We build trade pressure washers for contractors who run them daily from a garden hose.
We need a triplex plunger pump with a built-in unloader and detergent injector for the next machine.

1. Output: at least 12 L/min of water at 150 bar at the gun, continuously.
2. Drive: our 5.5 kW motor at 1750 rpm. Its coupling hub has a 24 mm bore and an 8 mm key, needs at least 28 mm of shaft, and is held by an M8 screw in the shaft's end. The bell housing bolts on with four M6 screws on a 75 mm circle.
3. Connections: 3/4-11.5 NH garden hose, tightened by hand; 3/8 inch quick coupler for the gun's hose; 1/4 inch detergent tube.
4. When the trigger is released, the motor keeps running. No hand setting may let the pump pass 210 bar. The user can turn the pressure down to 100 bar without tools.
5. Feed water reaches 50 °C. If the machine is left running with the gun shut, water in the pump must stay below 70 °C.
6. Detergent is drawn in with the soap nozzle only. Water must not run back up the tube.
7. The drive end lasts 800 hours at full pressure.
8. Seals and valves are changed with hand tools, without draining the oil. A worn seal must drip outside, not into the oil.
9. Space: 310 mm along the shaft, 260 mm front to back, 215 mm high, fittings and controls included. Mass: 7.5 kg at most.
10. It is bolted from below to a flat shelf, which we drill and trim to suit.
11. Volume: 20,000 a year, at a works cost of 95 US dollars or less.

## Design

**From the gun back to the shaft**

The gun needs 150 bar. I allow about 8 bar for the outlet check valve and injector and some more for the hose, and rate the pump at 172 bar. At 1750 rpm, 12 L/min is 6.9 cm³ a turn before any leakage. Three 18 mm plungers with a 10.8 mm stroke displace 3 × 254.5 mm² × 10.8 mm = 8.24 cm³, or 14.4 L/min. With 8.5% slip that leaves 13.2 L/min, so worn seals have something to lose.

Each plunger pushes back with 17.2 MPa × 254.5 mm² = 4.4 kN. Mean torque is 17.2 MPa × 8.24 cm³ / 2π = 22.6 N m. I count 24 N m with friction, which is 4.4 kW of the motor's 5.5. A 20 mm plunger would shorten the stroke to 8.7 mm but raise the load to 5.4 kN. A 16 mm one would drop the load to 3.5 kN but need 13.7 mm of stroke, with larger eccentrics and faster seals. I stay at 18.

A swashplate could drive the plungers instead. On average 1.5 of them push, so one thrust race would carry 6.6 kN. For 800 hours, or 84 million turns, it needs a rating of about 29 kN. Such a race can be bought, but the plungers would also need return springs that survive 84 million strokes. A crank pulls them back by itself and shares the load between two ordinary 6206 bearings. Each sees an equivalent 3.9 kN; with a rating of about 19.5 kN that is 5³ = 125 million turns, or 1,190 hours.

**One-piece rods on three eccentrics**

Split rods would mean 60,000 caps a year with their screws and matched bores. I make the rods in one piece, die-cast in A380 aluminium, and thread the shaft through them. This settles the crankshaft. Its eccentrics must be large enough to contain the 35 mm bearing collars at 5.4 mm throw: at least 45.8 mm, so 47 mm nominal. They sweep 57.8 mm and pass the 62 mm bearing bore. Between them lie 20 mm gaps, where a 12 mm wide rod can shift from one throw to the next.

The rods run directly on the hardened 42CrMo4 steel. Inside its lead-ins the big end has 9.6 mm of width, so it carries 4.4 kN / (47 × 9.6 mm) = 9.7 MPa. The small end carries 30 MPa on its 12 mm pin. Both have oil holes and live on splash.

The rod is 45 mm between centres. At 80 mm it would push the crosshead sideways less, but the pump would be 265 mm long and miss its space. At 45 mm the side thrust is 4.4 kN × 5.4/45, about 530 N. The stainless crosshead spreads it over some 20 × 22 mm in its 24 mm bore, at 1.2 MPa.

The crankcase is die-cast A380, open at the rear, with both bearing bores cut in line. It has to hold the nose to the bearings against two plungers at once, 8.8 kN. Under the guides, two 6 mm side walls and two ribs run into the sump in a 40 mm radius.

**A head full of straight holes**

The wet end needs three chambers, six valves, two galleries, the unloader and the outlet. Milled from a solid block it would start at about 177 × 97 × 45 mm, which is 6.6 kg of brass to buy, and much of it would have to become chips to keep the pump under 7.5 kg. A hot forging puts brass only around the bores, and serves the cost too. It asks for 3° of draft, no undercuts, and every passage as a straight drilling from a port. The crossings are thermally deburred.

Outlet valves stand on top and inlet valves face forward, each a 14 mm cartridge under its own cap. The seat bore is 8 mm and the lift 2 mm, so both openings are 50 mm². At peak plunger speed the water passes at 5 m/s.

Each ceramic plunger runs in a fabric packing, with a low-pressure seal behind it. Seepage between the two returns to the inlet through a 2.5 mm drilling. Anything further reaches an open gap in the crankcase's nose, where a slinger throws it off and it drains outside, ahead of the rod's oil seal.

Eight M6 screws hold the head. At 190 bar a 26 mm packing bore pulls with 10.1 kN, shared by four screws. A screw between two loaded chambers sees 5.0 kN, against a preload of 7.5 kN. They are stainless, set with anti-seize paste, and engage 13 mm in the casting.

**When the trigger closes**

The outlet check traps the hose's pressure, which pushes a piston down and opens a bypass to the inlet. With equal pressure on both sides of the piston, what works against the spring is the 8 mm bypass seat less the 6 mm spindle: 22 mm². The spring gives about 390 N at the knob's stop, hence 177 bar, or up to 190 with seal drag. Once open, hose pressure alone acts on 50 mm² and holds the bypass open. Each turn of the knob changes about 17 bar.

Laid in line with the outlet, the unloader would take about 107 mm of width instead of its tower's 31 mm, and only 32 mm are to spare. It therefore stands upright beside the chambers. A bought thermal valve, opening at 63 °C, sits in the inlet gallery.

The outlet fitting carries a 2.2 mm venturi throat. At 13.2 L/min the water runs at 58 m/s there, a velocity head of 17 bar, so suction appears only when a wide nozzle lets the outlet pressure fall. A spring-loaded ball shuts the detergent barb.

**Making and assembling it**

Caps, fittings and guides are turned from brass bar. Six ports share one M18 × 1 thread and one O-ring size. The bypass ball and seat are hardened 420 stainless, ground. The knob, grip and valve cages are moulded. Bearings, seals, packings, ceramic sleeves, screws, coupler, sight glass and thermal valve are bought.

The pinned rods and crossheads go in from the rear. The shaft, with its blind-side bearing on, is threaded through the big ends. The second bearing is pressed on with an anvil under the shaft's other end, so no force passes the balls. Covers and seals follow, then slingers and plungers from the front. The head is filled with packings and valves on the bench, slid over the plungers and screwed down crosswise. Unloader, outlet, barb and inlet come last, then oil, a wet run and the setting of the jam nuts that stop the knob.

**Against the brief**

1. Output: 13.2 L/min at 172 bar by calculation; to be tested at the gun.
2. Drive: met. The shaft end is 24 × 32 mm with an 8 mm key and M8 thread, and the four M6 holes lie on 75 mm. Their threads start 9 mm below the face, so the housing's screws must be long enough.
3. Connections: met, with a 3/4-11.5 NH swivel nut in a 40 mm hand grip, a bought 3/8 inch coupler, and a barb 7.4 mm over its teeth for the 1/4 inch tube.
4. Unloading: about 177 to 190 bar at the stop, and 100 bar some five turns back; met by calculation, but how steadily it sprays at 100 bar is to be tested. The spring's rate may stray by a tenth, so the jam nuts must be set on the test stand. Little room is left between working and unloading pressure.
5. Heat: the valve opens at 63 °C; to be tested.
6. Detergent: to be tested with the soap nozzle. Whether the ball keeps water out of the tube isn't shown yet, and needs a test at full pressure, spraying and with the gun shut.
7. Life: to be tested. The bearings calculate to 1,190 hours. The crankcase is the weak spot: I estimate that it uses nearly all of its fatigue allowance behind the bearings. The stress in the wall there, 5 mm thick but only about 3 mm at its rear pockets, must be worked out before release, pores and notches included, and the wall thickened if it falls short. The first castings need an endurance run at 172 bar. The plain big ends, on about 0.2 L of oil, must prove themselves in the same run.
8. Service: met for the valves, packings and low-pressure seals: 15 and 17 mm spanners open the caps and a 5 mm key frees the head, while the rods' oil seals stay in place and hold the oil. Met by calculation for the oil seals of the rods and shaft. These sit at the oil's level, so the pump is taken off its shelf and motor and held nose up for the rods' seals, or shaft up for the shaft's, with its oil in. The vented filler could then leak. Before the pump is tipped, the plug from the end of the head's upper gallery is wiped dry and closes the filler, which has the same M10 × 1 thread and O-ring. If it is forgotten there, water runs from the open gallery as soon as the hose is turned on. With all 0.15 L of crank and rods sunk in it, the 0.2 L of oil stands 350 cm³ / 80 cm² = 44 mm high with the nose up, and the rods' seals are 104 mm up. With the shaft up it stands 350 cm³ / 60 cm² = 58 mm high, and the shaft's seal is 113 mm up. A change of both on a first pump must show that none escapes. The knob comes off for the nearest outlet valve, and a hollow of the hose grip must face the nearest inlet cap. The drip path is to be tested.
9. Space: 278 × 230 mm, and 191 mm high with the knob backed off until its spring is slack; met. Mass is about 6.5 kg by estimate; to be weighed.
10. Mounting: met, with four M6 holes. The head hangs 5 mm and the hose grip 11 mm below the feet, so the shelf must stop behind the head.
11. Cost: not costed, so the 95 dollars are still open; pieces, assembly and test must be priced at 20,000 a year. The one-piece rods, forged head, bar-turned fittings and shared port serve it; the thermal deburring must be counted in.

design.py (build123d, millimetres) builds the pieces and their assembly, and ends with product, the parts list, where each made piece names the folder of its shop programs. Its other words: bodies: what moves as one, the first standing still; joins: how the copies of a body hold; joints: a tree, each at 0 in the pose drawn; holds_by: the pair that keeps a setting, or hand, or load; stops: copies that meet at the end of a range; loops: pins that close a linkage; springs: their two ends; order: each copy with the way it comes from, and how far; show: about six seconds of the product at work; stands: false if it is held, hung or bolted down; mounted: what a wall, door or bench holds; comes_out: pulls right out; part_of: the larger machine; yearly: how many are made in a year; spec: the ratings, loads, sizes and flows of such a product. Part 1 of 2:

FILE: design.py
"""Triplex plunger pump with unloader: 13.2 L/min at 172 bar and 1750 rpm."""
from math import cos, radians, sin, sqrt, tan

from build123d import *


# Layout: x along the crankshaft, y = 0 on the joint of manifold and crankcase, z = 0 on the plunger axes
AXIS_Z = 55  # plunger axes above the lowest point
BAR = 172  # working pressure
PITCH = 34
LINES = (-PITCH, 0, PITCH)
BOLT_Z = 12.5
BOLTS = [(k * PITCH / 2, z) for k in (-3, -1, 1, 3) for z in (-BOLT_Z, BOLT_Z)]
CRANK_Y = 96
THROW, PHASES = 5.4, (0, 120, 240)
ROD_L, ROD_W, EYE_R = 45, 12, 9
ECCENTRIC_D, ECCENTRIC_W, JOURNAL_D, COLLAR_D = 47, 14, 30, 35
PIN_D, GUIDE_D, SEALED_D, STEM_D, PLUNGER_D, PLUNGER_L = 12, 24, 14, 9, 18, 40
PIN_TO_SLINGER, SLINGER_D, SLINGER_T, WASHER_T = 35, 21, 1, 1.2
BEARING_D, BEARING_W, BEARING_X = 62, 16, 47  # 6206
BEARING_SEAT, SPIGOT_D, END_FLOAT = BEARING_D + 0.01, 63, 0.2  # H7, in which the outer rings slide, and the seat of the bearing cover
TRACK_D = JOURNAL_D - 0.1  # h11 under the shaft seal, so that the bearing passes without touching
CLIP_X, CLIP_D, CLIP_W = BEARING_X + BEARING_W, 65, 2.15  # groove for a DIN 472 circlip
SHAFT_D, SHAFT_FROM, SHAFT_END = 24, 82, 114
KEY_W, KEY_H, KEY_DEPTH, KEY_L, KEY_Z = 8, 7, 4, 25, 98  # DIN 6885 key
KEYWAY_W = KEY_W - 0.04  # P9
SHAFT_TAP, STEM_TAP = [(8, 16), (6.8, 20)], [(5, 11), (4.2, 14)]  # M8 and M5, as (diameter, depth)
SKIRT, CROWN, PIN_L = 9, 14, 20  # crosshead, behind and before its pin, and across its flats
POCKET, POCKET_FLOOR = (ROD_W + 0.6, 2 * EYE_R + 1.4, 3), -EYE_R - 0.8  # for the small end: width, height, corner
M6_CLEAR, M6_SEAT = 6.6, 11.5
PLAY = 0.05  # running fits
RELIEF = 2.2  # thread reliefs, which also hold the O-rings of the ports
LEAD, WIDE_LEAD, LEAD_ANGLE = 0.4, 0.7, 30  # lead-ins for seals and bearings, a side
LEAD_RUN = 1 / tan(radians(LEAD_ANGLE))

# Crankcase
NOSE_X, CASE_L, FLANGE_X, WING_X, FOOT_Z = 51, 132, 75, 71, -44
RIB_Z, BOSS_R, SEAL_X = 22, 34.5, 66.5
CASE_DRAFT = 1.5
ROOF_X = (0, 35, 52, 76)
ROOF = [(-3, (18, 17.5, 14, 2)), (20, (28.3, 26.7, 24, 15)), (46, (42, 38, 31, 21)), (66, (48, 45, 38.5, 28)),
        (90, (52.5, 50.5, 48.5, 40)), (112, (55.5, 54, 52, 46)), (142, (57.5, 55, 52, 46))]  # y, heights at ROOF_X
ROOM = [(22, 46.5, 0, 21.5, 26), (50, 46.8, -20, 31, 39), (62, 46.9, -26.5, 35.5, 43), (76, 47, -35.6, 41, 46.5),
        (102, 47.3, -36.3, 46.5, 50.5), (134, 47.6, -37, 47.6, 52)]  # y, half width, floor, shoulder, crown
BELLY = [(-3, -19.5), (10, -19.5), (20, -22), (49, -22), (75, -39.5), (136, -41.5)]
BELLY_BLEND, BELLY_WALL = 40, 6  # the belly's side walls carry the plungers' load from the nose to the bearings
GUIDE_END, GUIDE_R, WEB, OIL_SEAL_D, OIL_SEAL_Y, DRIP_Y, DRIP_END = 62, 16, 3, 25, 28, 13, 20
WELL_Y, WELL_D, WELL_TOP, WELL_DEPTH = 11.5, 14, 26, 10
PAD_Z, LABEL_Y, LABEL = 49.5, 66, (64, 13, 4, 0.5)  # length, width, corner, thickness
BADGE_AT, BADGE_TILT, BADGE = (0, 96.5, 57.5), 6.5, (23, 27, 1, 1)
DRIVE_HOLES = [(CRANK_Y + y, z) for y in (-26.5, 26.5) for z in (-26.5, 26.5)]  # M6 on a 75 circle
BLIND_HOLES = [(67, -35), (67, 35), *DRIVE_HOLES[2:]]
COVER_HOLES = [(x, z) for x in (-55, 55) for z in (-35.3, 42.5)]
FEET = [(x, y) for x in (-53, 53) for y in (74, 103)]  # clear of the bearing cover's screws
COVER_T, BLIND_T, FILL_Y, FILL_Z, FILL_H = 6, 5, 9, 57.3, 5.5
COVER_FOOT, DISH_T, BOSS_T, GLASS_D, DRAIN_Z, VENT_Z, FILL_L = -43, 16, 19, 20, -31.5, 2.6, 22.5
SPIGOT_L = FLANGE_X - CLIP_X - END_FLOAT
NOSE_TAP, FOOT_TAP, COVER_TAP = [(6, 15), (5, 17)], [(6, 9), (5, 11)], [(M6_CLEAR, 9), (6, 21.5), (5, 23.5)]  # M6, as (diameter, depth)

# Manifold
PARTING = -29  # plane of the outlet valves, the upper gallery and the unloader
FORGE_DRAFT = 3
UPPER_Z, GALLERY_R, BRANCH_R, LOWER_Y, LOWER_Z = 26, 7.5, 13.5, -11.5, -32.5  # galleries
TOP_Z, FRONT_Y, RIGHT_X, LEFT_X, SEAT_Y = 45, -42, 62, -115, -27  # machined faces
TOWER_X, TOWER_Z, BARB_X, BARB_Z = -66.5, 48, -101, 43
INLET_X, INLET_Z, SWIVEL_Y = -64.5, -35, -72
THERMAL_PARTING = -18
VALVE_D, VALVE_BORE, VALVE_H, SEAT_H, CAGE_FOOT, POPPET_T, LIFT = 14, 8, 13, 4.7, 2.9, 1.2, 2
BEAD_R, BEAD_Z, HOOK_R, HOOK_Z, LIFT_STOP = 5.5, 3.8, 5.15, 3.75, 10.3  # the cage snaps under the seat's bead
STUB_RECESS = (5.5, 4)  # in the valve caps, over the stub by which pliers draw the valve
OUTLET_FLOOR, INLET_FLOOR, BYPASS_FLOOR, SEAT_BORE_L = 17, -20, 18, 4.5
CHECK_X, CHECK_D, CHECK_BORE, CHECK_L, CHECK_LIFT, INJECTOR_LIFT = -78.5, 12, 7.5, 10.5, 2.5, 1.5
CHECK_HOLE, CHECK_POCKET, CHECK_FLATS = (3.5, 4.9), (7.2, 2.7), (9.6, 7.5)  # sizes and places in the check poppet
RETAINER_D, RETAINER_STEP, RETAINER_NOSE, RETAINER_TAIL = 30, 8, 12, 3
PACKING_D, PACKING_W, HEAD_RING_W, CUP_D, CUP_W = 26, 6, 2.5, 24, 5
SUPPORT = (PLUNGER_D + 0.4, RETAINER_D - 0.2, 2)  # ring behind the low-pressure seal: bore, outside, thickness
STACK_GAP = 0.3  # left at the shoulders of retainers and unloader guide, which each bear on one face only
GUIDE_COLLAR = 1.2  # closes the groove of the unloader guide's O-ring
WEEP_Y, WEEP_ANGLE, WEEP = -6.7, 35, (2.5, 19)  # seepage returns just behind each inlet valve's seat: place, slant, (diameter, depth)
PILOT_Z, PILOT_ANGLE, PILOT = 37.8, 55, (3, 15)  # drilling for the trapped pressure, likewise
HEAD_RING_R, GATE_FLAT = 12.85, 0.7  # the flat keeps the gate's vestige off the seal bore

# Ports, as (diameter, depth, lead-in if any) from their faces; a thread is the second step, fine and short as on pipe plugs
GUIDE_PORT = [(RETAINER_D, RETAINER_TAIL + SUPPORT[2], LEAD), (OIL_SEAL_D + 2, OIL_SEAL_Y - 6.5), (OIL_SEAL_D, OIL_SEAL_Y, LEAD), (GUIDE_D, GUIDE_END + 1)]
DRIVE_PORT = [(BEARING_SEAT, FLANGE_X - CLIP_X - CLIP_W, WIDE_LEAD), (CLIP_D, FLANGE_X - CLIP_X), (BEARING_SEAT, FLANGE_X - 40)]
BLIND_PORT = [(SPIGOT_D, FLANGE_X - CLIP_X, WIDE_LEAD), (BEARING_SEAT, FLANGE_X - 40, LEAD)]
SEAL_PORT = [(RETAINER_D, RETAINER_STEP + STACK_GAP, WIDE_LEAD), (PACKING_D, RETAINER_NOSE + PACKING_W + HEAD_RING_W, WIDE_LEAD), (19, 34), (11, 40.5)]
OUTLET_PORT = [(17, RELIEF, LEAD), (16, 14), (15, TOP_Z - OUTLET_FLOOR - SEAT_BORE_L), (VALVE_D, TOP_Z - OUTLET_FLOOR, LEAD), (VALVE_BORE, 72)]
INLET_PORT = [(19, RELIEF, LEAD), (18, 10.5), (17, 12.5), (15, INLET_FLOOR - FRONT_Y - SEAT_BORE_L), (VALVE_D, INLET_FLOOR - FRONT_Y, LEAD), (VALVE_BORE, 29)]
TOWER_PORT = [(19, GUIDE_COLLAR + RELIEF, LEAD), (18, 10.5), (17, 12), (16, 17.5, LEAD), (15, TOWER_Z - BYPASS_FLOOR - SEAT_BORE_L),
              (VALVE_D, TOWER_Z - BYPASS_FLOOR, LEAD), (10.5, 37.5), (VALVE_BORE, 77)]
CHECK_SEAT = CHECK_X - LEFT_X - (CHECK_D - CHECK_BORE) / 2
FITTING_NOSE, FITTING_NECK, FITTING_END, SUCTION_Z = CHECK_X - LEFT_X - CHECK_L - CHECK_LIFT, 19.2, 19.5, -11.5
CHECK_PORT = [(19, RELIEF, LEAD), (18, 9.5), (17, 11.5), (15, FITTING_NECK), (14, FITTING_NOSE + 0.5, LEAD), (CHECK_D, CHECK_SEAT), (CHECK_BORE, -LEFT_X - PITCH - 5)]
HOSE_PORT = [(19, RELIEF, LEAD), (18, 12), (17, 36)]
PLUG_PORT = [(11, RELIEF, LEAD), (10, 14.5), (9, RIGHT_X + 28.5)]
DRAIN_PORT = [*PLUG_PORT[:2], (9, BOSS_T + 1)]
FILL_PORT = [PLUG_PORT[0], (10, FILL_L + 3.5), (9, FILL_L + 5)]
THERMAL_PORT = [(13.16, 11), (11.5, RIGHT_X + 58)]  # Rp1/4
BARB_PORT, BARB_L, BARB_AF = [PLUG_PORT[0], (10, 10.5), (9, 12)], 9, 14
BARB_BORE, INJECTOR_BALL = [(6.5, 2.5), (6, BARB_L + 4), (3.2, BARB_L + 20)], 5.5
VENTURI_IN, VENTURI_RING = [(7.2, 4), (2.2, 11, 1.3)], 2.2 - FITTING_NOSE
VENTURI_OUT = [(14, 10, LEAD), (7, 16.5), (5.2, 22.5), (4, 28), (3, 32.5)]  # the diffuser widens in drilled steps
DRILLING = 2  # cross holes for seepage, trapped pressure and detergent
NH_D, NH_PITCH, NH_LENGTH, NH_DEPTH = 27.3, 25.4 / 11.5, 9.5, 13.5  # 3/4-11.5 NH garden hose coupling, ASME B1.20.7
STEM_FLANGE, SWIVEL_BORE, KNURL_D, GRIP_L = 2.5, 21.5, 30.1, 18
SWIVEL_DEPTH = NH_DEPTH + STEM_FLANGE + 0.1

# Caps: thread and its length, length of the shank, flange and its thickness, across flats, height, recess
OUTLET_CAP = (16, 12, TOP_Z - OUTLET_FLOOR - VALVE_H, 19.5, 2, 15, 7.5, STUB_RECESS)
INLET_CAP = (18, 9, INLET_FLOOR - FRONT_Y - VALVE_H, 22.5, 3, 17, 11.5, STUB_RECESS)
PLUG = (10, 12.5, 12.5, 13.5, 1.2, 10, 5)
GUIDE_THREAD, FITTING_THREAD, STEM_THREAD = 9, 8, 10  # lengths of M18 x 1

# Unloader, heights above the plunger axes
PISTON_D, SPINDLE_D, BALL_D, PISTON_TRAVEL = 10, 6, 9, 2
SPRING_FOOT, NECK_TOP, SPRING_TOP, WASHER_SPIGOT, JAM_H = 60, 82, 97, 4, 3
NUT_Z, NUT_H, NUT_AF, NUT_HEX, NUT_KNURL = 103, 13, 16, 7, 14.7
CROSS_PIN_D, CROSS_PIN_Z, SLOT_W, SLOT_FOOT = 2.5, 79, 3, 74
CEILING, HEAD_FOOT = 40, 31
BYPASS_TOP, BYPASS_NECK, BYPASS_HOLE, BYPASS_CONE = HEAD_FOOT - PISTON_TRAVEL, 11, (3.5, 24.8), 0.3  # the piston's head lands on the seat's top
BALL_TOP, BALL_END, BALL_AF, BALL_FLATS, SPINDLE_TOP = 19.8, 14.3, 7, 2.2, 119
SPINDLE_THREAD = NECK_TOP + PISTON_TRAVEL + 1  # it ends so high that the jam nuts can never shorten the piston's travel
BYPASS_Z = BYPASS_FLOOR + BYPASS_CONE * LEAD_RUN - sqrt(BALL_D**2 - VALVE_BORE**2) / 2
KNOB_FOOT, KNOB_WAIST, KNOB_RIM, KNOB_TOP, KNOB_RIBS = 59, 72, 116, 125.5, 10

# Springs: wire, outside diameter, active coils, free and fitted length
VALVE_SPRING = (0.5, 7, 3, 7.3, 5.6)
CHECK_SPRING = (0.6, 7, 6, 18, 14.3)
INJECTOR_SPRING = (0.3, 5, 6, 8.6, 6.6)
UNLOADER_SPRING = (3.2, 20, 6, 47.4, SPRING_TOP - SPRING_FOOT)  # with the knob on its stop it unloads at about 185 bar, and 17 bar less for each turn back

CAGE_ROOF = SEAT_H + POPPET_T + VALVE_SPRING[4]

X, Y, Z = Vector(1, 0, 0), Vector(0, 1, 0), Vector(0, 0, 1)
WELLS = [Plane((x, WELL_Y, WELL_TOP)) for x in LINES]


def facing(origin, normal):
    return Plane(origin, x_dir=Y if abs(normal.X) > 0.5 else X, z_dir=normal)


def spin(points, planes=Plane.XY, mode=Mode.ADD, rounds=None):
    """Revolves the half section (r, z) about the normal of one plane or several; rounds gives corner radii by index."""
    with BuildPart() as feature:
        with BuildSketch(Plane.XZ) as half:
            Polygon(*points, align=None)
            for k, radius in (rounds or {}).items():
                fillet(half.vertices().sort_by_distance(points[k])[0], radius)
        revolve()
    add([plane * feature.part for plane in (planes if isinstance(planes, list) else [planes])], mode=mode)


def cone(planes, r, length, draft=0, mode=Mode.ADD):
    spin([(0, 0), (r, 0), (r - length * tan(radians(draft)), length), (0, length)], planes, mode)


def bore(*ports):
    """Stepped holes: each port is a plane or several, and the (diameter, depth, lead-in if any) steps down from them."""
    with BuildPart() as holes:
        for planes, steps in ports:
            wall, top = [], 0
            for d, depth, *lead in steps:
                wall += [(d / 2 + lead[0], -top), (d / 2, -top - lead[0] * LEAD_RUN)] if lead else [(d / 2, -top)]
                wall.append((d / 2, -depth))
                top = depth
            spin([(0, 2), (wall[0][0], 2), *wall, (0, -top)], planes)
    add(holes.part, mode=Mode.SUBTRACT)


def prism(plane, points, amount, taper=0, mode=Mode.ADD, rounds=None, both=False):
    with BuildSketch(plane) as outline:
        Polygon(*points, align=None)
        for k, radius in (rounds or {}).items():
            fillet(outline.vertices().sort_by_distance(points[k])[0], radius)
    extrude(outline.sketch, amount, dir=plane.z_dir, taper=taper, both=both, mode=mode)


def rectangle(u0, u1, v0, v1):
    return [(u0, v0), (u1, v0), (u1, v1), (u0, v1)]


def flats(across, z0, z1, sides=6):
    """Cuts a hexagon or a square on a round piece."""
    with BuildSketch(Plane.XY.offset(z0)) as waste:
        Circle(across)
        RegularPolygon(across / 2, sides, major_radius=False, rotation=45 * (sides == 4), mode=Mode.SUBTRACT)
    extrude(waste.sketch, z1 - z0, mode=Mode.SUBTRACT)


def socket(across, top, depth, taper=0):
    with BuildSketch(Plane.XY.offset(top)) as hexagon:
        RegularPolygon(across / 2, 6, major_radius=False)
    extrude(hexagon.sketch, depth, dir=-Z, taper=taper, mode=Mode.SUBTRACT)


def cross_hole(d, z, way, reach=30):
    cone(facing(Z * z - way * reach, way), d / 2, 2 * reach, mode=Mode.SUBTRACT)


def groove(r, z, width=2, depth=1.15):
    """Corners of an O-ring groove centred at z, for a half section that runs upward."""
    return [(r, z - width / 2), (r - depth, z - width / 2), (r - depth, z + width / 2), (r, z + width / 2)]


def threaded_end(d, length):
    """Corners of a fine thread that hangs under z = 0, with its relief."""
    return [(d / 2 - 0.7, -length), (d / 2, 0.7 - length), (d / 2, -RELIEF), (d / 2 - 0.7, -RELIEF), (d / 2 - 0.7, 0)]


def turned(points, rounds=None):
    with BuildPart() as piece:
        spin(points, rounds=rounds)
    return piece.part


def ring(inside, outside, length):
    return turned(rectangle(inside / 2, outside / 2, 0, length))


# Drive end

def under_roof():
    with BuildPart() as space:
        for y, heights in ROOF:
            half = list(zip(ROOF_X, heights))
            with BuildSketch(Plane.XZ.offset(-y)):
                with BuildLine():
                    arch = Spline(*[(-x, z) for x, z in half[:0:-1]], *half)
                    Polyline(arch @ 1, (ROOF_X[-1], -60), (-ROOF_X[-1], -60), arch @ 0)
                make_face()
        loft()
    return space.part


def arched(half, floor, shoulder, crown, corner):
    with BuildSketch() as outline:
        with BuildLine():
            arch = ThreePointArc((half, shoulder), (0, crown), (-half, shoulder))
            Polyline(arch @ 1, (-half, floor), (half, floor), arch @ 0)
        make_face()
        fillet(outline.vertices(), corner)
    return outline.sketch


def guide_row(up):
    """The three crosshead guides on their web, filled in against the side walls, as seen from above or below."""
    start = facing((0, DRIP_END, 0), Y)
    with BuildPart() as row:
        cone([start.shift_origin((x, DRIP_END, 0)) for x in LINES], GUIDE_R, GUIDE_END - DRIP_END, 1)
        steps = [(NOSE_X, -40), (NOSE_X, 12.5), (PITCH, 12.5), (PITCH, WEB + 0.7)]
        prism(start, [(x, -up * z) for x, z in steps] + [(-x, -up * z) for x, z in steps[::-1]], GUIDE_END - DRIP_END, 1)
    return row.part


def oil_room():
    """The hollow of the crankcase, open to the rear."""
    with BuildPart() as room:
        for y, *sizes in ROOM:
            with BuildSketch(Plane.XZ.offset(-y)):
                add(arched(*sizes, 3))
        loft(ruled=True)
        prism(facing((0, 100, 0), -Y), rectangle(-33, 33, 25, PAD_Z - 3), 45, 1, rounds={2: 3, 3: 3})
        add(guide_row(1), mode=Mode.SUBTRACT)
        for x, z, half in ((17, 19.3, 8.5), (44.2, 18, 2.1)):  # pockets between and beside the wells
            for side in (1, -1):
                prism(facing((side * x, ROOM[0][0] + 1, z), -Y), rectangle(-half, half, -2.1, 2.1), 8, 2, rounds=dict.fromkeys(range(4), 1.5))
    return room.part


def case_shell():
    """The body under its arched roof, with three ribs a side."""
    edge = [(54, -3), (69, 61), (69, 67), (NOSE_X, 67)]
    wing = [*edge, (NOSE_X, 104), (60, 104), (62, 127), (WING_X + 1, 127), (WING_X + 1, 136)]
    blind_wing = [*edge, (NOSE_X, 104), (WING_X, 104), (WING_X + 1, 136)]
    with BuildPart() as belly_pocket:
        prism(Plane.XY.offset(-35), rectangle(BELLY_WALL - NOSE_X, NOSE_X - BELLY_WALL, DRIP_END + 0.5, GUIDE_END - 3), 35, CASE_DRAFT, rounds=dict.fromkeys(range(4), 3))
        add(guide_row(-1), mode=Mode.SUBTRACT)
        for x in (-PITCH, PITCH):  # a rib ties each outer guide to the sump
            prism(facing((x, DRIP_END, 0), Y), [(-2.6, 0), (2.6, 0), (1.2, 35), (-1.2, 35)], GUIDE_END - DRIP_END, mode=Mode.SUBTRACT)
    with BuildPart() as shell:
        prism(Plane.YZ, [*BELLY, (BELLY[-1][0], RIB_Z), (BELLY[0][0], RIB_Z)], NOSE_X, rounds={3: BELLY_BLEND}, both=True)
        for side in (1, -1):
            prism(Plane.XY.offset(RIB_Z), [(side * x, y) for x, y in [(NOSE_X, -3), *edge]], -50)
        prism(Plane.XY.offset(RIB_Z), wing + [(-x, y) for x, y in blind_wing[::-1]], 37, 2)
        add(under_roof(), mode=Mode.INTERSECT)
        add([side_pockets(), side_pockets().mirror(Plane.YZ), belly_pocket.part], mode=Mode.SUBTRACT)
        fillet([e for e in shell.edges() if 68 < e.center().Y < 128 and e.center().Z > RIB_Z + 1], 1.5)
    return shell.part


def side_pockets():
    """Above and below the middle rib, and under the lowest."""
    outside = facing((NOSE_X + 30, 0, 0), -X)
    with BuildPart() as pockets:
        prism(outside, [(-9, -1), (63.2, -1), (63.2, -27.8), (43, -22.8), (18, -19.5), (4, -12.5), (-9, -12.5)], 30, 1, rounds={1: 2, 2: 2})
        prism(outside, [(-9, 1), (63.2, 1), (63.2, 22.5), (15, 12.5), (-9, 12.5)], 30, 1, rounds={1: 2, 2: 2})
        prism(outside, [(-9, 14.2), (15, 14.2), (70, 25.6), (70, 30), (-9, 30)], 30, 1)
    return pockets.part

def case_flange(lug_y, lug_z):
    """Bearing boss, lugs, flange and feet of one side, drawn as the right one."""
    wall = facing((NOSE_X - 2, 0, 0), X)
    reach = FLANGE_X + 2 - wall.origin.X
    with BuildPart() as flange:
        spin([(0, 59), (BOSS_R, 59), (BOSS_R + 1.5, 60.5), (BOSS_R + 1.5, 64.5), (BOSS_R, 66), (0, 66)], facing((0, CRANK_Y, 0), X))  # band over the boss
        split(bisect_by=Plane.XY.offset(RIB_Z + 5))
        cone(facing((NOSE_X - 2, CRANK_Y, 0), X), BOSS_R + 0.7, reach, CASE_DRAFT)
        for up in (1, -1):
            prism(wall, [(lug_y - 6.6, 18 * up), (78, 18 * up), (77, (lug_z + 7.5) * up), (lug_y - 6.6, (lug_z + 7.5) * up)], reach, CASE_DRAFT, rounds={3: 6})
        prism(wall, [(115, -34), (136, -34), (136, 34), (115, 34), (113, RIB_Z)], reach, CASE_DRAFT)
        prism(Plane.XY.offset(RIB_Z), rectangle(FLANGE_X - 4.5, FLANGE_X + 3, 72, 120), 13, 2)
        for y0, y1, x0, x1 in ((63, 80, 43.5, 60), (95.5, 138, 45, 59)):  # feet
            prism(facing((0, 0, -20), -Z), [(x0, -y0), (x1, -y0 - 0.8), (62 if y1 > CASE_L else x1, 0.8 - y1), (x0, -y1)], -18 - FOOT_Z, CASE_DRAFT)
    return flange.part

def label_pad():
    with BuildPart() as pad:
        with BuildSketch(Plane.XY.offset(33)):
            Polygon((-39, 43), (39, 43), (45, 95), (-45, 95), align=None)
        with BuildSketch(Plane.XY.offset(PAD_Z)):
            Polygon((-35.5, 52.5), (35.5, 52.5), (41, 95), (-41, 95), align=None)
        loft()
        fillet([e for e in pad.edges() if e.center().Z > 34 and e.center().Y < 90], 3)
    return pad.part


def shoulder_ramp():
    """Leads from the blind side's boss up to the roof."""
    with BuildPart() as ramp:
        for z, inner, outer, front in ((30, 58, 73.8, 80), (45, 60, 72.5, 105)):
            with BuildSketch(Plane.XY.offset(z)):
                Polygon(*rectangle(-outer, -inner, front, 107), align=None)
        loft()
    return ramp.part


def lightening():
    """Pockets that keep the walls even, by the side that they open to."""
    with BuildPart() as rear:
        for x in (-62, 62):
            for z in (-15.5, 15.5):
                prism(facing((x, CASE_L + 1, z), -Y), rectangle(-8.5, 8.5, -6, 6), 4.5, 5, rounds=dict.fromkeys(range(4), 2))
        cone([facing((x, CASE_L + 1, 34.3), -Y) for x in (-55, 55)], 3, 21, CASE_DRAFT)
        prism(facing((-64.5, CASE_L + 1, 37), -Y), rectangle(-3.8, 3.8, -4.6, 4.6), 31, CASE_DRAFT, rounds=dict.fromkeys(range(4), 2.5))
    with BuildPart() as left:
        cone([facing((-FLANGE_X - 1, 69, z), X) for z in (-25.5, 25.5)], 3.5, 24.5, CASE_DRAFT)
    return {"rear": rear.part, "left": left.part}


def case_blank(stock=0):
    """The outside of the crankcase, with stock on the faces that are machined."""
    badge = Plane(BADGE_AT).rotated((BADGE_TILT, 0, 0))
    with BuildPart() as bosses:
        add([case_flange(*DRIVE_HOLES[1]), case_flange(*BLIND_HOLES[1]).mirror(Plane.YZ), shoulder_ramp()])
        spin([(0, -3), (7, -3), (7, 19), (0, 19)], [facing((x, 0, z), Y) for x, z in BOLTS[:2] + BOLTS[-2:]], rounds={2: 3})
        spin([(0, -10), (10.2, -10), (9.6, 0), (0, 0)], WELLS, rounds={2: 1})
    with BuildPart() as recesses:
        prism(Plane((0, LABEL_Y, PAD_Z - 0.5)), rectangle(-32.5, 32.5, -7, 7), 4, -5, rounds=dict.fromkeys(range(4), 4.5))
        prism(badge.offset(1), rectangle(-14.8, 14.8, -17.3, 17.3), -2, 10)
        cone(WELLS, 8, 6, -15)
        for x in LINES:  # well, vent and drain of each drip gap, clear of the seal retainer's seat and too narrow for a finger
            cone(facing((x, WELL_Y, WELL_TOP), -Z), WELL_D / 2, WELL_DEPTH, 2)
            prism(facing((x, WELL_Y, WELL_TOP), -Z), rectangle(-6.5, 6.5, -3.7, 3.7), 18, 2, rounds=dict.fromkeys(range(4), 3.5))
            prism(Plane((x, DRIP_Y, -26)), rectangle(-7.3, 7.3, -3.5, 3.5), 19, 2, rounds=dict.fromkeys(range(4), 2.5))
        add(list(lightening().values()))
    with BuildPart() as case:
        add(case_shell())
        add(label_pad())
        fillet(case.edges(Select.NEW), 2.5)
        prism(badge.offset(-9), rectangle(-18.5, 18.5, -21, 21), 9, 10)
        add(bosses.part)
        add(recesses.part, mode=Mode.SUBTRACT)
        prism(Plane.XY.offset(FOOT_Z - stock), rectangle(-FLANGE_X - stock, FLANGE_X + stock, -stock, CASE_L + stock), 120, mode=Mode.INTERSECT)
    return case.part


def make_crankcase():
    with BuildPart() as case:
        add(case_blank())
        add(oil_room(), mode=Mode.SUBTRACT)
        bore(([facing((x, 0, 0), -Y) for x in LINES], GUIDE_PORT),
             (facing((FLANGE_X, CRANK_Y, 0), X), DRIVE_PORT),
             (facing((-FLANGE_X, CRANK_Y, 0), -X), BLIND_PORT),
             ([facing((x, 0, z), -Y) for x, z in BOLTS], NOSE_TAP),
             ([facing((FLANGE_X, y, z), X) for y, z in DRIVE_HOLES] + [facing((-FLANGE_X, y, z), -X) for y, z in BLIND_HOLES], COVER_TAP),
             ([facing((x, CASE_L, z), Y) for x, z in COVER_HOLES], COVER_TAP),
             ([facing((x, y, FOOT_Z), -Z) for x, y in FEET], FOOT_TAP))
    return case.part


def cord_path(grow):
    """The line of the rear cover's O-ring, grown by so much."""
    half, floor, shoulder, crown = ROOM[-1][1:]
    return arched(half + 2 + grow, floor - 2 - grow, shoulder + 1.8 + grow, crown + 2 + grow, 6 + grow)


def rear_cover_blank(stock=0):
    """Lies on its joint face; its y is the pump's -z."""
    joint = Plane.XY.rotated((0, 0, 180))
    with BuildPart() as cover:
        with BuildSketch(joint.offset(-stock)):
            add(arched(68.5, COVER_FOOT, 48, 57, 3))
        extrude(amount=COVER_T + stock, taper=2)
        with BuildSketch(joint.offset(COVER_T - 1)):
            add(arched(46, -37, 41, 45, 8))
        extrude(amount=DISH_T - COVER_T + 1, taper=5)
        boss = [(-9, -stock), (9, -stock), (8, FILL_Y + 8), (-8, FILL_Y + 8)]
        prism(facing((0, -30, 0), -Y), boss, FILL_Z + stock - 30, rounds={2: 7, 3: 7})
        for z, r, foot in ((0, 15, DISH_T - 1), (DRAIN_Z, 9.8, COVER_T - 1)):
            cone(Plane((0, -z, foot)), r, BOSS_T + stock - foot, 5)
        with BuildSketch(joint.offset(-1)):
            add(arched(42, -33, 37, 41, 5))
            with Locations((0, FILL_Z - FILL_L + 6)):
                RectangleRounded(15, 12, 3, mode=Mode.SUBTRACT)
        extrude(amount=DISH_T - 2.5, taper=5, mode=Mode.SUBTRACT)
        cone(facing((0, -DRAIN_Z, DISH_T - 2), -Z), 8.5, DISH_T - 2 - BOSS_T + PLUG[1], 5)
        cone(facing((0, -DRAIN_Z, BOSS_T + stock), -Z), 4.2, PLUG[1] - 2, 2, Mode.SUBTRACT)
        with BuildSketch(joint.offset(-stock)):
            add(cord_path(1.5))
            add(cord_path(-1.5), mode=Mode.SUBTRACT)
        extrude(amount=1.55 + stock, taper=3, mode=Mode.SUBTRACT)
    return cover.part


def make_rear_cover():
    with BuildPart() as cover:
        add(rear_cover_blank())
        bore((facing((0, -FILL_Z, FILL_Y), -Y), FILL_PORT),
             (Plane((0, 0, BOSS_T)), [(GLASS_D, 10)]),  # sight glass
             (Plane((0, -DRAIN_Z, BOSS_T)), DRAIN_PORT),  # level with the sump's floor
             ([Plane((x, -z, COVER_T)) for x, z in COVER_HOLES], [(M6_CLEAR, COVER_T)]))
    return cover.part


def bearing_cover_blank(stock=0):
    with BuildPart() as cover:
        with BuildSketch(Plane.XY.offset(-stock)) as plate:
            Circle(36)
            for y, z in BLIND_HOLES:
                SlotCenterPoint(((y - CRANK_Y) / 2, z / 2), (y - CRANK_Y, z), 13)
            fillet([v for v in plate.vertices() if abs(Vector(v).length - 36) < 0.01 and abs(v.Y) > 1], 2)
        extrude(amount=BLIND_T + stock, taper=2)
        cone(facing((0, 0, 0), -Z), SPIGOT_D / 2 + 1.4 * stock, SPIGOT_L + stock, 2 * stock)
        spin([(0, -SPIGOT_L - 1), (27.6, -SPIGOT_L - 1), (26.8, 1.5), (0, 1.5)], mode=Mode.SUBTRACT, rounds={2: 2})
        with Locations(*[(y - CRANK_Y, z, BLIND_T / 2) for y, z in BLIND_HOLES]):
            Cone(3.3, 3.6, BLIND_T + 2, mode=Mode.SUBTRACT)
    return cover.part


def make_bearing_cover():
    r = (SPIGOT_D - PLAY) / 2
    with BuildPart() as cover:
        add(bearing_cover_blank())
        spin([(r - 0.6, -SPIGOT_L), (r, 1 - SPIGOT_L), *groove(r, -5, 2.65, 1.55), (r, 0), (40, 0), (40, -SPIGOT_L)], mode=Mode.SUBTRACT)
    return cover.part


def throw_at(phase):
    return THROW * cos(radians(phase)), THROW * sin(radians(phase))


def shaft_body():
    r, end = JOURNAL_D / 2, BEARING_X + BEARING_W
    seat = r + 0.005  # k5
    return turned([(0, -end), (seat - 1, -end), (seat, 1 - end), (seat, -BEARING_X), (COLLAR_D / 2, -BEARING_X), (COLLAR_D / 2, -PITCH), (r, -PITCH),
                   (r, PITCH), (COLLAR_D / 2, PITCH), (COLLAR_D / 2, BEARING_X), (seat, BEARING_X), (seat, end), (TRACK_D / 2, end), (TRACK_D / 2, SHAFT_FROM - 1.5),
                   (r - 0.8, SHAFT_FROM), (SHAFT_D / 2, SHAFT_FROM), (SHAFT_D / 2, SHAFT_END - 1), (SHAFT_D / 2 - 1, SHAFT_END), (0, SHAFT_END)])


def key_shape(width):
    with BuildPart() as key:
        with BuildSketch(facing((KEY_DEPTH - SHAFT_D / 2, 0, KEY_Z), -X)):
            SlotOverall(KEY_L, width, rotation=90)
        extrude(amount=KEY_H)
    return key.part


def throw_rim():
    """An eccentric's running face, with a lead-in for the big ends at each side."""
    r, half = (ECCENTRIC_D - PLAY) / 2, ECCENTRIC_W / 2
    return [(r - LEAD, -half), (r, LEAD * LEAD_RUN - half), (r, half - LEAD * LEAD_RUN), (r - LEAD, half)]


def make_crankshaft():
    """Along z, with the first throw toward +x and the keyway opposite."""
    with BuildPart() as shaft:
        add(shaft_body())
        spin([(0, -ECCENTRIC_W / 2), *throw_rim(), (0, ECCENTRIC_W / 2)], [Plane((*throw_at(phase), z)) for z, phase in zip(LINES, PHASES)])
        add(key_shape(KEYWAY_W), mode=Mode.SUBTRACT)
        bore((Plane.XY.offset(SHAFT_END), SHAFT_TAP))
    return shaft.part


def rod_blank(stock=0):
    """."""
    with BuildPart() as rod:
        for plane in (Plane.XY, facing((0, 0, 0), -Z)):
            cone(plane, ECCENTRIC_D / 2 + 4.5, ROD_W / 2, 2)
            cone(plane.shift_origin((ROD_L, 0, 0)), EYE_R, ROD_W / 2, 14)
            prism(plane, [(20, -9.5), (ROD_L, -6), (ROD_L, 6), (20, 9.5)], 3.2, 3)
        cone([facing(way * ROD_W / 2, -way) for way in (Z, -Z)], ECCENTRIC_D / 2 + WIDE_LEAD, 3, LEAD_ANGLE, Mode.SUBTRACT)
        for x, d in ((0, ECCENTRIC_D), (ROD_L, PIN_D)) if stock else ():
            r = d / 2 - stock
            spin([(0, -7), (r, -7), (r - 0.4, 0), (r, 7), (0, 7)], Plane((x, 0, 0)), Mode.SUBTRACT)
    return rod.part


def make_connecting_rod():
    with BuildPart() as rod:
        add(rod_blank())
        Hole(ECCENTRIC_D / 2)
        with Locations((ROD_L, 0)):
            Hole((PIN_D + 0.03) / 2)
        cone([facing((x, -30, 0), Y) for x in (0, ROD_L)], 1.5, 60, mode=Mode.SUBTRACT)  # oil holes of both ends
    return rod.part


def make_wrist_pin():
    """."""
    r, half = PIN_D / 2, PIN_L / 2
    return turned([(0, -half), (r - 0.3, -half), (r, 0.5 - half), (r, half - 0.5), (r - 0.3, half), (0, half)])


def make_crosshead():
    """Origin on the wrist pin. Its skirt is whole above and below, where the rod thrusts."""
    r, rod, stem, tip = (GUIDE_D - PLAY) / 2, SEALED_D / 2, (STEM_D - PLAY) / 2, 1.5 - PIN_TO_SLINGER - SLINGER_T - PLUNGER_L
    with BuildPart() as head:
        spin([(0, tip), (stem - 0.5, tip), (stem, tip + 0.5), *groove(stem, -42, depth=1.2), (stem, -PIN_TO_SLINGER), (rod - 0.4, -PIN_TO_SLINGER), (rod, 1 - PIN_TO_SLINGER),
              (rod, -CROWN), (r - 0.5, -CROWN), (r, 0.5 - CROWN), (r, SKIRT - 0.5), (r - 0.5, SKIRT), (0, SKIRT)])
        with BuildSketch(Plane.XY.offset(POCKET_FLOOR)):
            RectangleRounded(*POCKET)
        extrude(amount=SKIRT - POCKET_FLOOR, mode=Mode.SUBTRACT)
        for side in (1, -1):  # flats, flush with the pin; air and oil pass them to and from the room behind the oil seal
            prism(Plane.XY.offset(-CROWN), rectangle(side * PIN_L / 2, side * GUIDE_D, -r, r), CROWN + SKIRT, mode=Mode.SUBTRACT)
        cross_hole(PIN_D - 0.03, 0, X)
        bore((facing((0, 0, tip), -Z), STEM_TAP))
    return head.part


def make_slinger():
    """."""
    return ring(STEM_D + 0.1, SLINGER_D, SLINGER_T)


def make_well_cap():
    r = WELL_D / 2 + 0.2
    return turned([(0, 0), (r - 1.7, 0), (r - 1.6, -5), (r - 0.6, -5), (r, -2.8), (r, 0), (7.6, 0), (7.5, 1.2), (0, 1.2)], {7: 0.5})


def fill_plug_blank(shank):
    with BuildPart() as plug:
        spin(shank)
        cone(Plane.XY, 7.5, 1.5, 3)
        with BuildSketch(Plane.XY.offset(1.5)):
            RegularPolygon(5.5, 6, major_radius=False)
        extrude(amount=FILL_H - 1.5, taper=1.5)
        fillet(plug.edges().group_by(Axis.Z)[-1], 0.8)
        cone(Plane.XY.offset(-FILL_L), 2.9, FILL_L + FILL_H - 1.8, 1, Mode.SUBTRACT)
        cone(facing((0, 8, VENT_Z), -Y), 0.85, 7, 1, Mode.SUBTRACT)  # vent
    return plug.part


def make_fill_plug():
    return fill_plug_blank([(0, -FILL_L), *threaded_end(PLUG[0], FILL_L), (0, 0)])


def plate(length, width, corner, thickness):
    with BuildPart() as piece:
        with BuildSketch():
            RectangleRounded(length, width, corner)
        extrude(amount=thickness)
    return piece.part


def make_badge():
    return plate(*BADGE)


def make_label():
    return plate(*LABEL)


# Wet end

def crowned(r, z, stock):
    """Corners of an end that is forged with stock and a crown for draft, and then faced at z."""
    return [(r, z + stock * 0.7), (0, z + stock * (0.7 + r / 9))]


def die_step():
    """The corner before the thermal valve's boss, where the parting of the forging steps back."""
    with BuildPart() as corner:
        prism(facing((0, PARTING, 0), Y), rectangle(41, 110, 21.4, 12.2 - LOWER_Z), THERMAL_PARTING - PARTING, 4)
        cone(facing((PITCH, PARTING, LOWER_Z), Y), 15.8, THERMAL_PARTING - PARTING, -4, Mode.SUBTRACT)
    return corner.part


def bolt_block(stock):
    """All that is drawn out along the plungers: the flange, and the bosses of the inlet and its valves."""
    rear, front = facing((0, PARTING, 0), Y), facing((0, PARTING, 0), -Y)
    waist = 9.5
    with BuildPart() as block:
        with BuildSketch(front, mode=Mode.PRIVATE) as bosses:
            with Locations(*[(x, LOWER_Z) for x in LINES]):
                Circle(15.3)
            with Locations((INLET_X, INLET_Z)):
                Circle(14)
            with Locations(((INLET_X + PITCH) / 2, LOWER_Z)):
                Rectangle(PITCH - INLET_X, 2 * waist)
            fillet([v for v in bosses.vertices() if abs(abs(v.Y - LOWER_Z) - waist) < 0.01], 2.5)
        extrude(bosses.sketch, PARTING - FRONT_Y + stock, dir=-Y, taper=FORGE_DRAFT)
        extrude(bosses.sketch, -2 - PARTING, dir=Y, taper=FORGE_DRAFT)
        prism(rear, rectangle(-54, 54, -21, 21), stock - PARTING, FORGE_DRAFT, rounds=dict.fromkeys(range(4), 6))
        cone([facing((x, PARTING, z), Y) for x, z in BOLTS[:2] + BOLTS[-2:]], 8.6, stock - PARTING, FORGE_DRAFT + 1)
        prism(rear, rectangle(-50, 49, 15, -LOWER_Z), -2.5 - PARTING, FORGE_DRAFT)
        prism(rear, rectangle(TOWER_X, -45, -UPPER_Z, 27), 5, FORGE_DRAFT)
        prism(rear, rectangle(40, 51, 15, 11.6 - LOWER_Z), -3 - PARTING, FORGE_DRAFT)
        add(die_step(), mode=Mode.SUBTRACT)
        boss = [(-23, -10.3), (THERMAL_PARTING, -10.6), (-1.5, -9.7), (-1.5, 8.1), (THERMAL_PARTING, 9), (-23, 8.7)]
        prism(facing((42, 0, LOWER_Z), X), boss, RIGHT_X - 42 + 2 * stock, rounds={0: 4.5, 2: 7, 3: 7, 5: 4.5})
        end = [(RIGHT_X + 0.7 * stock, -26), (RIGHT_X + 1.4 * stock, THERMAL_PARTING), (RIGHT_X + 0.7 * stock, 0), (80, 0), (80, -26)]
        prism(Plane.XY.offset(LOWER_Z), end, 11, both=True, mode=Mode.SUBTRACT)
    return block.part


def tee(stem, r, length, branch, branch_r, branch_l, blend):
    """Two round bosses that meet in a blend."""
    with BuildPart() as joint:
        cone(stem, r, length)
        cone(branch, branch_r, branch_l)
        fillet(joint.edges(Select.NEW), blend)
    return joint.part


def cylinder_head(stock):
    """One chamber's dome, its duct down to the inlet valve, and its outlet valve's tower on a length of the upper gallery."""
    with BuildPart() as dome:
        spin([(0, -2), (15.4, -2), (15.4, 0), (13.5, 1.2), (13, 11), (7.5, 16.5), (0, 16.5)], facing((0, PARTING, 0), -Y), rounds={3: 1.5, 4: 8, 5: 1.5})
        prism(Plane((0, PARTING, 0), x_dir=X, z_dir=(0, 0.27, -1)), [(-10.5, -5), (10.5, -5), (9, 17), (-9, 17)], 22, rounds={2: 5, 3: 5})
    tower = Plane((0, PARTING, 0), x_dir=Y, z_dir=Z)
    with BuildPart() as head:
        add(tee(tower.offset(16.5), 10.5, 20, facing((-PITCH / 2, PARTING, UPPER_Z), X), GALLERY_R, PITCH, 1.1))
        spin([(0, 8), (7, 8), (7, 13.5), (10.5, 15), (10.5, 16.5), (0, 16.5)], tower, rounds={2: 1, 3: 1.8})
        spin([(0, 31.5), (10, 31.5), (12.2, 32.8), *crowned(12.2, TOP_Z, stock)], tower, rounds={2: 1.2})
        add(dome.part)
    return head.part


def unloader_body(stock):
    """The tower with its bypass leg, and the outlet branch."""
    with BuildPart() as body:
        spin([(0, -28), (9.5, -28), (6, -19), (6, 8.5), (7.7, 10), (7.7, 15), (9.7, 16.5), (9.7, 24), (11.7, 25.5), (11.7, 35), (15.3, 37.5), *crowned(15.3, TOWER_Z, stock)],
             Plane((TOWER_X, PARTING, 0)), rounds={2: 6, **dict.fromkeys((4, 6, 8, 10), 1.2)})
        spin([(0, 1.5 * PITCH), (GALLERY_R, 1.5 * PITCH), (GALLERY_R, 68), (9.6, 70), (9.6, 81), (12.4, 84), (12.4, 89.8), (BRANCH_R, 91), (0, 91)], facing((0, PARTING, UPPER_Z), -X), rounds={4: 2, 5: 3})
        add(tee(facing((-91, PARTING, UPPER_Z), -X), BRANCH_R, 21, Plane((BARB_X, PARTING, UPPER_Z)), 8, 16, 1.5))
        spin([(0, 112), (BRANCH_R, 112), *crowned(BRANCH_R, -LEFT_X, stock)], facing((0, PARTING, UPPER_Z), -X))
        spin([(0, UPPER_Z + 16), (8, UPPER_Z + 16), *crowned(8, BARB_Z, stock)], Plane((BARB_X, PARTING, 0)))
        prism(Plane.XZ.offset(-PARTING), [(-98, 30), (-98, 40.5), (-70, 42), (-68, 7), (-86, 19)], 4, 20, both=True)
    return body.part


def manifold_blank(stock=0):
    """The forging, with stock on the faces that are machined."""
    with BuildPart() as upper:
        with Locations(*[(x, 0, 0) for x in LINES]):
            add(cylinder_head(stock))
        spin([(0, 0), (8.5, 0), (7.5, 18), (0, 18)], facing((0, PARTING, UPPER_Z - 1), -Y), rounds={2: 1})
        spin([(0, 10), (8, 10), (7.5, 18), (0, 18)], facing((-PITCH, PARTING, 0), -Y), rounds={2: 1})  # pad on the first dome
        prism(facing((-PITCH, PARTING, 0), X), [(1, -2.6), (1, 2.6), (-3.5, 2), (-3.5, -2)], 2 * PITCH, rounds={2: 1.5, 3: 1.5})  # rib between the domes
        spin([(0, 1.5 * PITCH), (GALLERY_R, 1.5 * PITCH), *crowned(GALLERY_R, RIGHT_X, stock)], facing((0, PARTING, UPPER_Z), X))
        prism(facing((TOWER_X, PARTING, 0), X), [(-3.5, UPPER_Z), (3.5, UPPER_Z), (2.5, 39), (-2.5, 39)], PITCH - TOWER_X, rounds={2: 2.4, 3: 2.4})
    with BuildPart() as body:
        add([upper.part, bolt_block(stock), unloader_body(stock)])
    return body.part

def slant_holes():
    """The seepage returns and the unloader's pilot, each drilled through the mouth of its bore: start, way, diameter, depth."""
    weeps = [((x, WEEP_Y, -RETAINER_D / 2), -Z.rotate(Axis.X, -WEEP_ANGLE), *WEEP) for x in LINES]
    return [*weeps, ((TOWER_X - 8.5, PARTING, PILOT_Z), -Z.rotate(Axis.Y, PILOT_ANGLE), *PILOT)]

def make_manifold():
    """Its crossing drillings are thermally deburred."""
    with BuildPart() as body:
        add(manifold_blank())
        bore(([facing((x, 0, 0), Y) for x in LINES], SEAL_PORT),
             ([Plane((x, PARTING, TOP_Z)) for x in LINES], OUTLET_PORT),
             ([facing((x, FRONT_Y, LOWER_Z), -Y) for x in LINES], INLET_PORT),
             ([facing((x, SEAT_Y - 4, z), -Y) for x, z in BOLTS], [(M6_SEAT, 4), (M6_CLEAR, 5 - SEAT_Y)]),
             (Plane((TOWER_X, PARTING, TOWER_Z)), TOWER_PORT),
             (facing((INLET_X, FRONT_Y, INLET_Z), -Y), HOSE_PORT))
        bore((facing((RIGHT_X, PARTING, UPPER_Z), X), PLUG_PORT),
             (facing((RIGHT_X, LOWER_Y, LOWER_Z), X), THERMAL_PORT),
             (facing((LEFT_X, PARTING, UPPER_Z), -X), CHECK_PORT))
        cone(facing((RIGHT_X - THERMAL_PORT[1][1], LOWER_Y, LOWER_Z), -X), THERMAL_PORT[1][0] / 2, 2.05, 70, Mode.SUBTRACT)  # the drill's point
        cone(facing((LEFT_X + CHECK_SEAT, PARTING, UPPER_Z), X), CHECK_D / 2, 3, 45, Mode.SUBTRACT)  # seat of the check poppet
        bore((Plane((BARB_X, PARTING, BARB_Z)), BARB_PORT),
             *[(Plane(start, z_dir=-way), [(d, depth)]) for start, way, d, depth in slant_holes()])
    return body.part


def cap(thread, thread_l, length, flange, flange_t, across, height, recess=None):
    corner = across * 0.565
    nose = [(0, -length), (6.7, -length), (6.95, 0.25 - length), (6.95, -thread_l)] if length > thread_l else [(0, -length)]
    with BuildPart() as piece:
        spin([*nose, *threaded_end(thread, thread_l), (flange / 2, 0), (flange / 2, flange_t - 0.5), (flange / 2 - 0.5, flange_t), (corner, flange_t),
              (corner, height - 0.8), (across / 2 - 0.2, height), (0, height)])
        flats(across, flange_t, height)
        if recess:
            bore((facing((0, 0, -length), -Z), [recess]))
    return piece.part


def make_outlet_cap():
    return cap(*OUTLET_CAP)


def make_inlet_cap():
    return cap(*INLET_CAP)


def make_plug():
    return cap(*PLUG)


def make_valve_seat():
    """."""
    r, root = VALVE_D / 2 - PLAY, HOOK_R - PLAY
    return turned([(VALVE_BORE / 2, 0), (5.8, 0), (5.8, 1.9), (r, 1.9), (r, CAGE_FOOT), (root, CAGE_FOOT), (root, BEAD_Z), (BEAD_R, BEAD_Z), (BEAD_R, BEAD_Z + 0.2),
                   (5, SEAT_H), (VALVE_BORE / 2, SEAT_H)])


def make_valve_poppet():
    """."""
    r, top = HOOK_R - PLAY, LIFT_STOP - LIFT - SEAT_H
    return turned([(0, 0), (r, 0), (r, POPPET_T), (2.8, POPPET_T), (2.8, top), (0, top)], {3: 0.3, 4: 0.3})


def cross_slots(foot_half, top_half, top):
    for plane in (Plane.XZ, Plane.YZ):
        prism(plane, [(-foot_half, CAGE_FOOT), (foot_half, CAGE_FOOT), (top_half, top), (-top_half, top)], 8, mode=Mode.SUBTRACT, both=True)


def cage_windows():
    """Through the roof and down the inside of each leg to its hook."""
    with BuildPart() as windows:
        spin([(4.2, HOOK_Z), (BEAD_R + PLAY, HOOK_Z), (BEAD_R + 0.2, VALVE_H), (3.7, VALVE_H)])
        cross_slots(2.6, 2.1, VALVE_H)
    return windows.part


def make_valve_cage():
    """A roof on four hooked legs, with a spigot for the spring below and a stub for pliers above."""
    roof, top = CAGE_ROOF, VALVE_H + STUB_RECESS[1] - 0.5
    with BuildPart() as cage:
        spin([(0, roof), (5, roof), (HOOK_R, HOOK_Z), (HOOK_R + 0.2, CAGE_FOOT), (6.8, CAGE_FOOT), (6.95, roof), (6.9, VALVE_H), (0, VALVE_H)])
        cross_slots(2.75, 2.6, roof)
        add(cage_windows(), mode=Mode.SUBTRACT)
        spin([(0, LIFT_STOP), (2.7, LIFT_STOP), (2.8, roof), (2.5, VALVE_H), (2.4, top), (0, top)])
        cone(Plane.XY.offset(LIFT_STOP), 1.2, top - 1.3 - LIFT_STOP, 1.5, Mode.SUBTRACT)
    return cage.part


def make_seal_retainer():
    """."""
    r, nose = RETAINER_D / 2 - PLAY, PACKING_D / 2 - PLAY
    with BuildPart() as retainer:
        spin([(PLUNGER_D / 2 + 0.1, -RETAINER_NOSE), (nose - 0.3, -RETAINER_NOSE), (nose, 0.3 - RETAINER_NOSE), (nose, -RETAINER_STEP), (14, -RETAINER_STEP), (14, -5.4), (r, -5.4),
              *groove(r, -3.4), (r, RETAINER_TAIL - 0.4), (r - 0.4, RETAINER_TAIL), (PLUNGER_D / 2 + 0.1, RETAINER_TAIL)])
        bore((Plane.XY.offset(RETAINER_TAIL), [(CUP_D, CUP_W, LEAD), (21, RETAINER_TAIL + RETAINER_STEP)]))
        cross_hole(DRILLING, WEEP_Y, Y)
    return retainer.part


def make_support_ring():
    """Backs the low-pressure seal down to the plunger, and passes the packing's thrust to the crankcase."""
    return ring(*SUPPORT)


def make_head_ring():
    """Its ridge spreads the packing's lips."""
    r, top = HEAD_RING_R, HEAD_RING_W
    with BuildPart() as piece:
        spin([(9.2, 0), (r, 0), (r, top), (12, top), (11.3, top + 1.5), (10.7, top + 1.5), (10, top), (9.2, top)])
        split(bisect_by=Plane.YZ.offset(r - GATE_FLAT), keep=Keep.BOTTOM)
    return piece.part


def make_unloader_guide():
    """Origin on the tower's face. Its foot clamps the bypass seat, at 25 N m, and its hexagon stays clear."""
    foot, shoulder, top, collar = BYPASS_TOP - TOWER_Z, SPRING_FOOT - TOWER_Z, NECK_TOP - TOWER_Z, (TOWER_PORT[0][0] - PLAY) / 2
    screwed = [(r, z - GUIDE_COLLAR) for r, z in threaded_end(18, GUIDE_THREAD - GUIDE_COLLAR)]
    with BuildPart() as guide:
        spin([(0, foot), (7, foot), (7, -17), (7.65, -17), (7.95, -16.6), *groove(7.95, -14.6), (7.95, -12.4), (7.2, -12.4), (7.2, -GUIDE_THREAD), *screwed,
              (collar, -GUIDE_COLLAR), (collar, STACK_GAP), (10.8, STACK_GAP), (12.5, STACK_GAP + 1), (12.5, shoulder - 1), (10.8, shoulder), (6.5, shoulder), (6.5, top - 0.5), (6, top), (0, top)])
        flats(22, 0, shoulder)
        bore((facing((0, 0, foot), -Z), [(PISTON_D, CEILING - BYPASS_TOP, LEAD), (SPINDLE_D + 0.03, top - foot, LEAD)]))
        cross_hole(DRILLING, PILOT_Z - TOWER_Z, X)
        prism(Plane.XZ, rectangle(-SLOT_W / 2, SLOT_W / 2, SLOT_FOOT - TOWER_Z, top), 7, mode=Mode.SUBTRACT, both=True)
    return guide.part


def make_bypass_seat():
    """Heights as in the pump. The ball shuts on its ground cone, and its top stops the piston."""
    r, neck = VALVE_D / 2 - PLAY, BYPASS_NECK / 2
    with BuildPart() as seat:
        spin([(0, BYPASS_FLOOR), (r - 0.2, BYPASS_FLOOR), (r, BYPASS_FLOOR + 0.3), *groove(r, BYPASS_FLOOR + 2), (r, BYPASS_FLOOR + 4.2), (neck, BYPASS_FLOOR + 4.2),
              (neck, BYPASS_TOP - 1.6), (r, BYPASS_TOP - 1.6), (r, BYPASS_TOP), (0, BYPASS_TOP)])
        bore((facing((0, 0, BYPASS_FLOOR), -Z), [(VALVE_BORE, BYPASS_TOP - BYPASS_FLOOR, BYPASS_CONE)]))
        for way in (X, Y):
            cross_hole(*BYPASS_HOLE, way)
    return seat.part


def make_unloader_piston():
    """Heights as in the pump; its cross pin keeps it from turning with the knob."""
    r, head = SPINDLE_D / 2, (PISTON_D - PLAY) / 2
    with BuildPart() as piston:
        spin([(0, BALL_END), (1.5, BALL_END), (2, BALL_END + 0.5), (2, BALL_TOP - 1.3), (1.5, BALL_TOP - 1.3), (1.5, BALL_TOP), (2.75, BALL_TOP), (2.75, HEAD_FOOT), (head, HEAD_FOOT),
              *groove(head, 33.7), (head, 36.5), (r, 36.5), *groove(r, 48, 1.3, 0.8), (r, SPINDLE_TOP - 0.7), (r - 0.7, SPINDLE_TOP), (0, SPINDLE_TOP)])
        cross_hole(CROSS_PIN_D, CROSS_PIN_Z, Y)
    return piston.part


def ball_blank(stock=0):
    with BuildPart() as ball:
        with Locations((0, 0, BYPASS_Z)):
            Sphere(BALL_D / 2 + stock)
        spin(rectangle(2, BALL_D, BALL_END, BALL_TOP), mode=Mode.INTERSECT)
    return ball.part


def make_bypass_ball():
    """Screwed on the piston's tail by its two flats, and drawn up into the seat."""
    with BuildPart() as ball:
        add(ball_blank())
        with Locations(*[(side * (BALL_AF / 2 + 1), 0, BALL_END) for side in (1, -1)]):
            Box(2, BALL_D, 2 * BALL_FLATS, mode=Mode.SUBTRACT)
    return ball.part


def make_spring_washer():
    """Its spigot lands on the jam nuts at the highest setting."""
    return turned([(3.1, -WASHER_SPIGOT), (6, -WASHER_SPIGOT), (6.5, 0.5 - WASHER_SPIGOT), (6.5, 0), (10.5, 0), (10.5, 2), (3.1, 2)])


def make_knob_nut():
    """Its hexagon takes the knob's torque, and its knurled neck, pressed in hot, keeps the knob on."""
    r, flat = NUT_KNURL / 2, NUT_AF / 2 - 0.2
    with BuildPart() as nut:
        spin([(3, 0), (flat, 0), (9.3, 0.9), (9.3, NUT_HEX), (r, NUT_HEX), (r, NUT_H - 0.8), (r - 0.4, NUT_H), (3, NUT_H)])
        flats(NUT_AF, 0, NUT_H)
    return nut.part
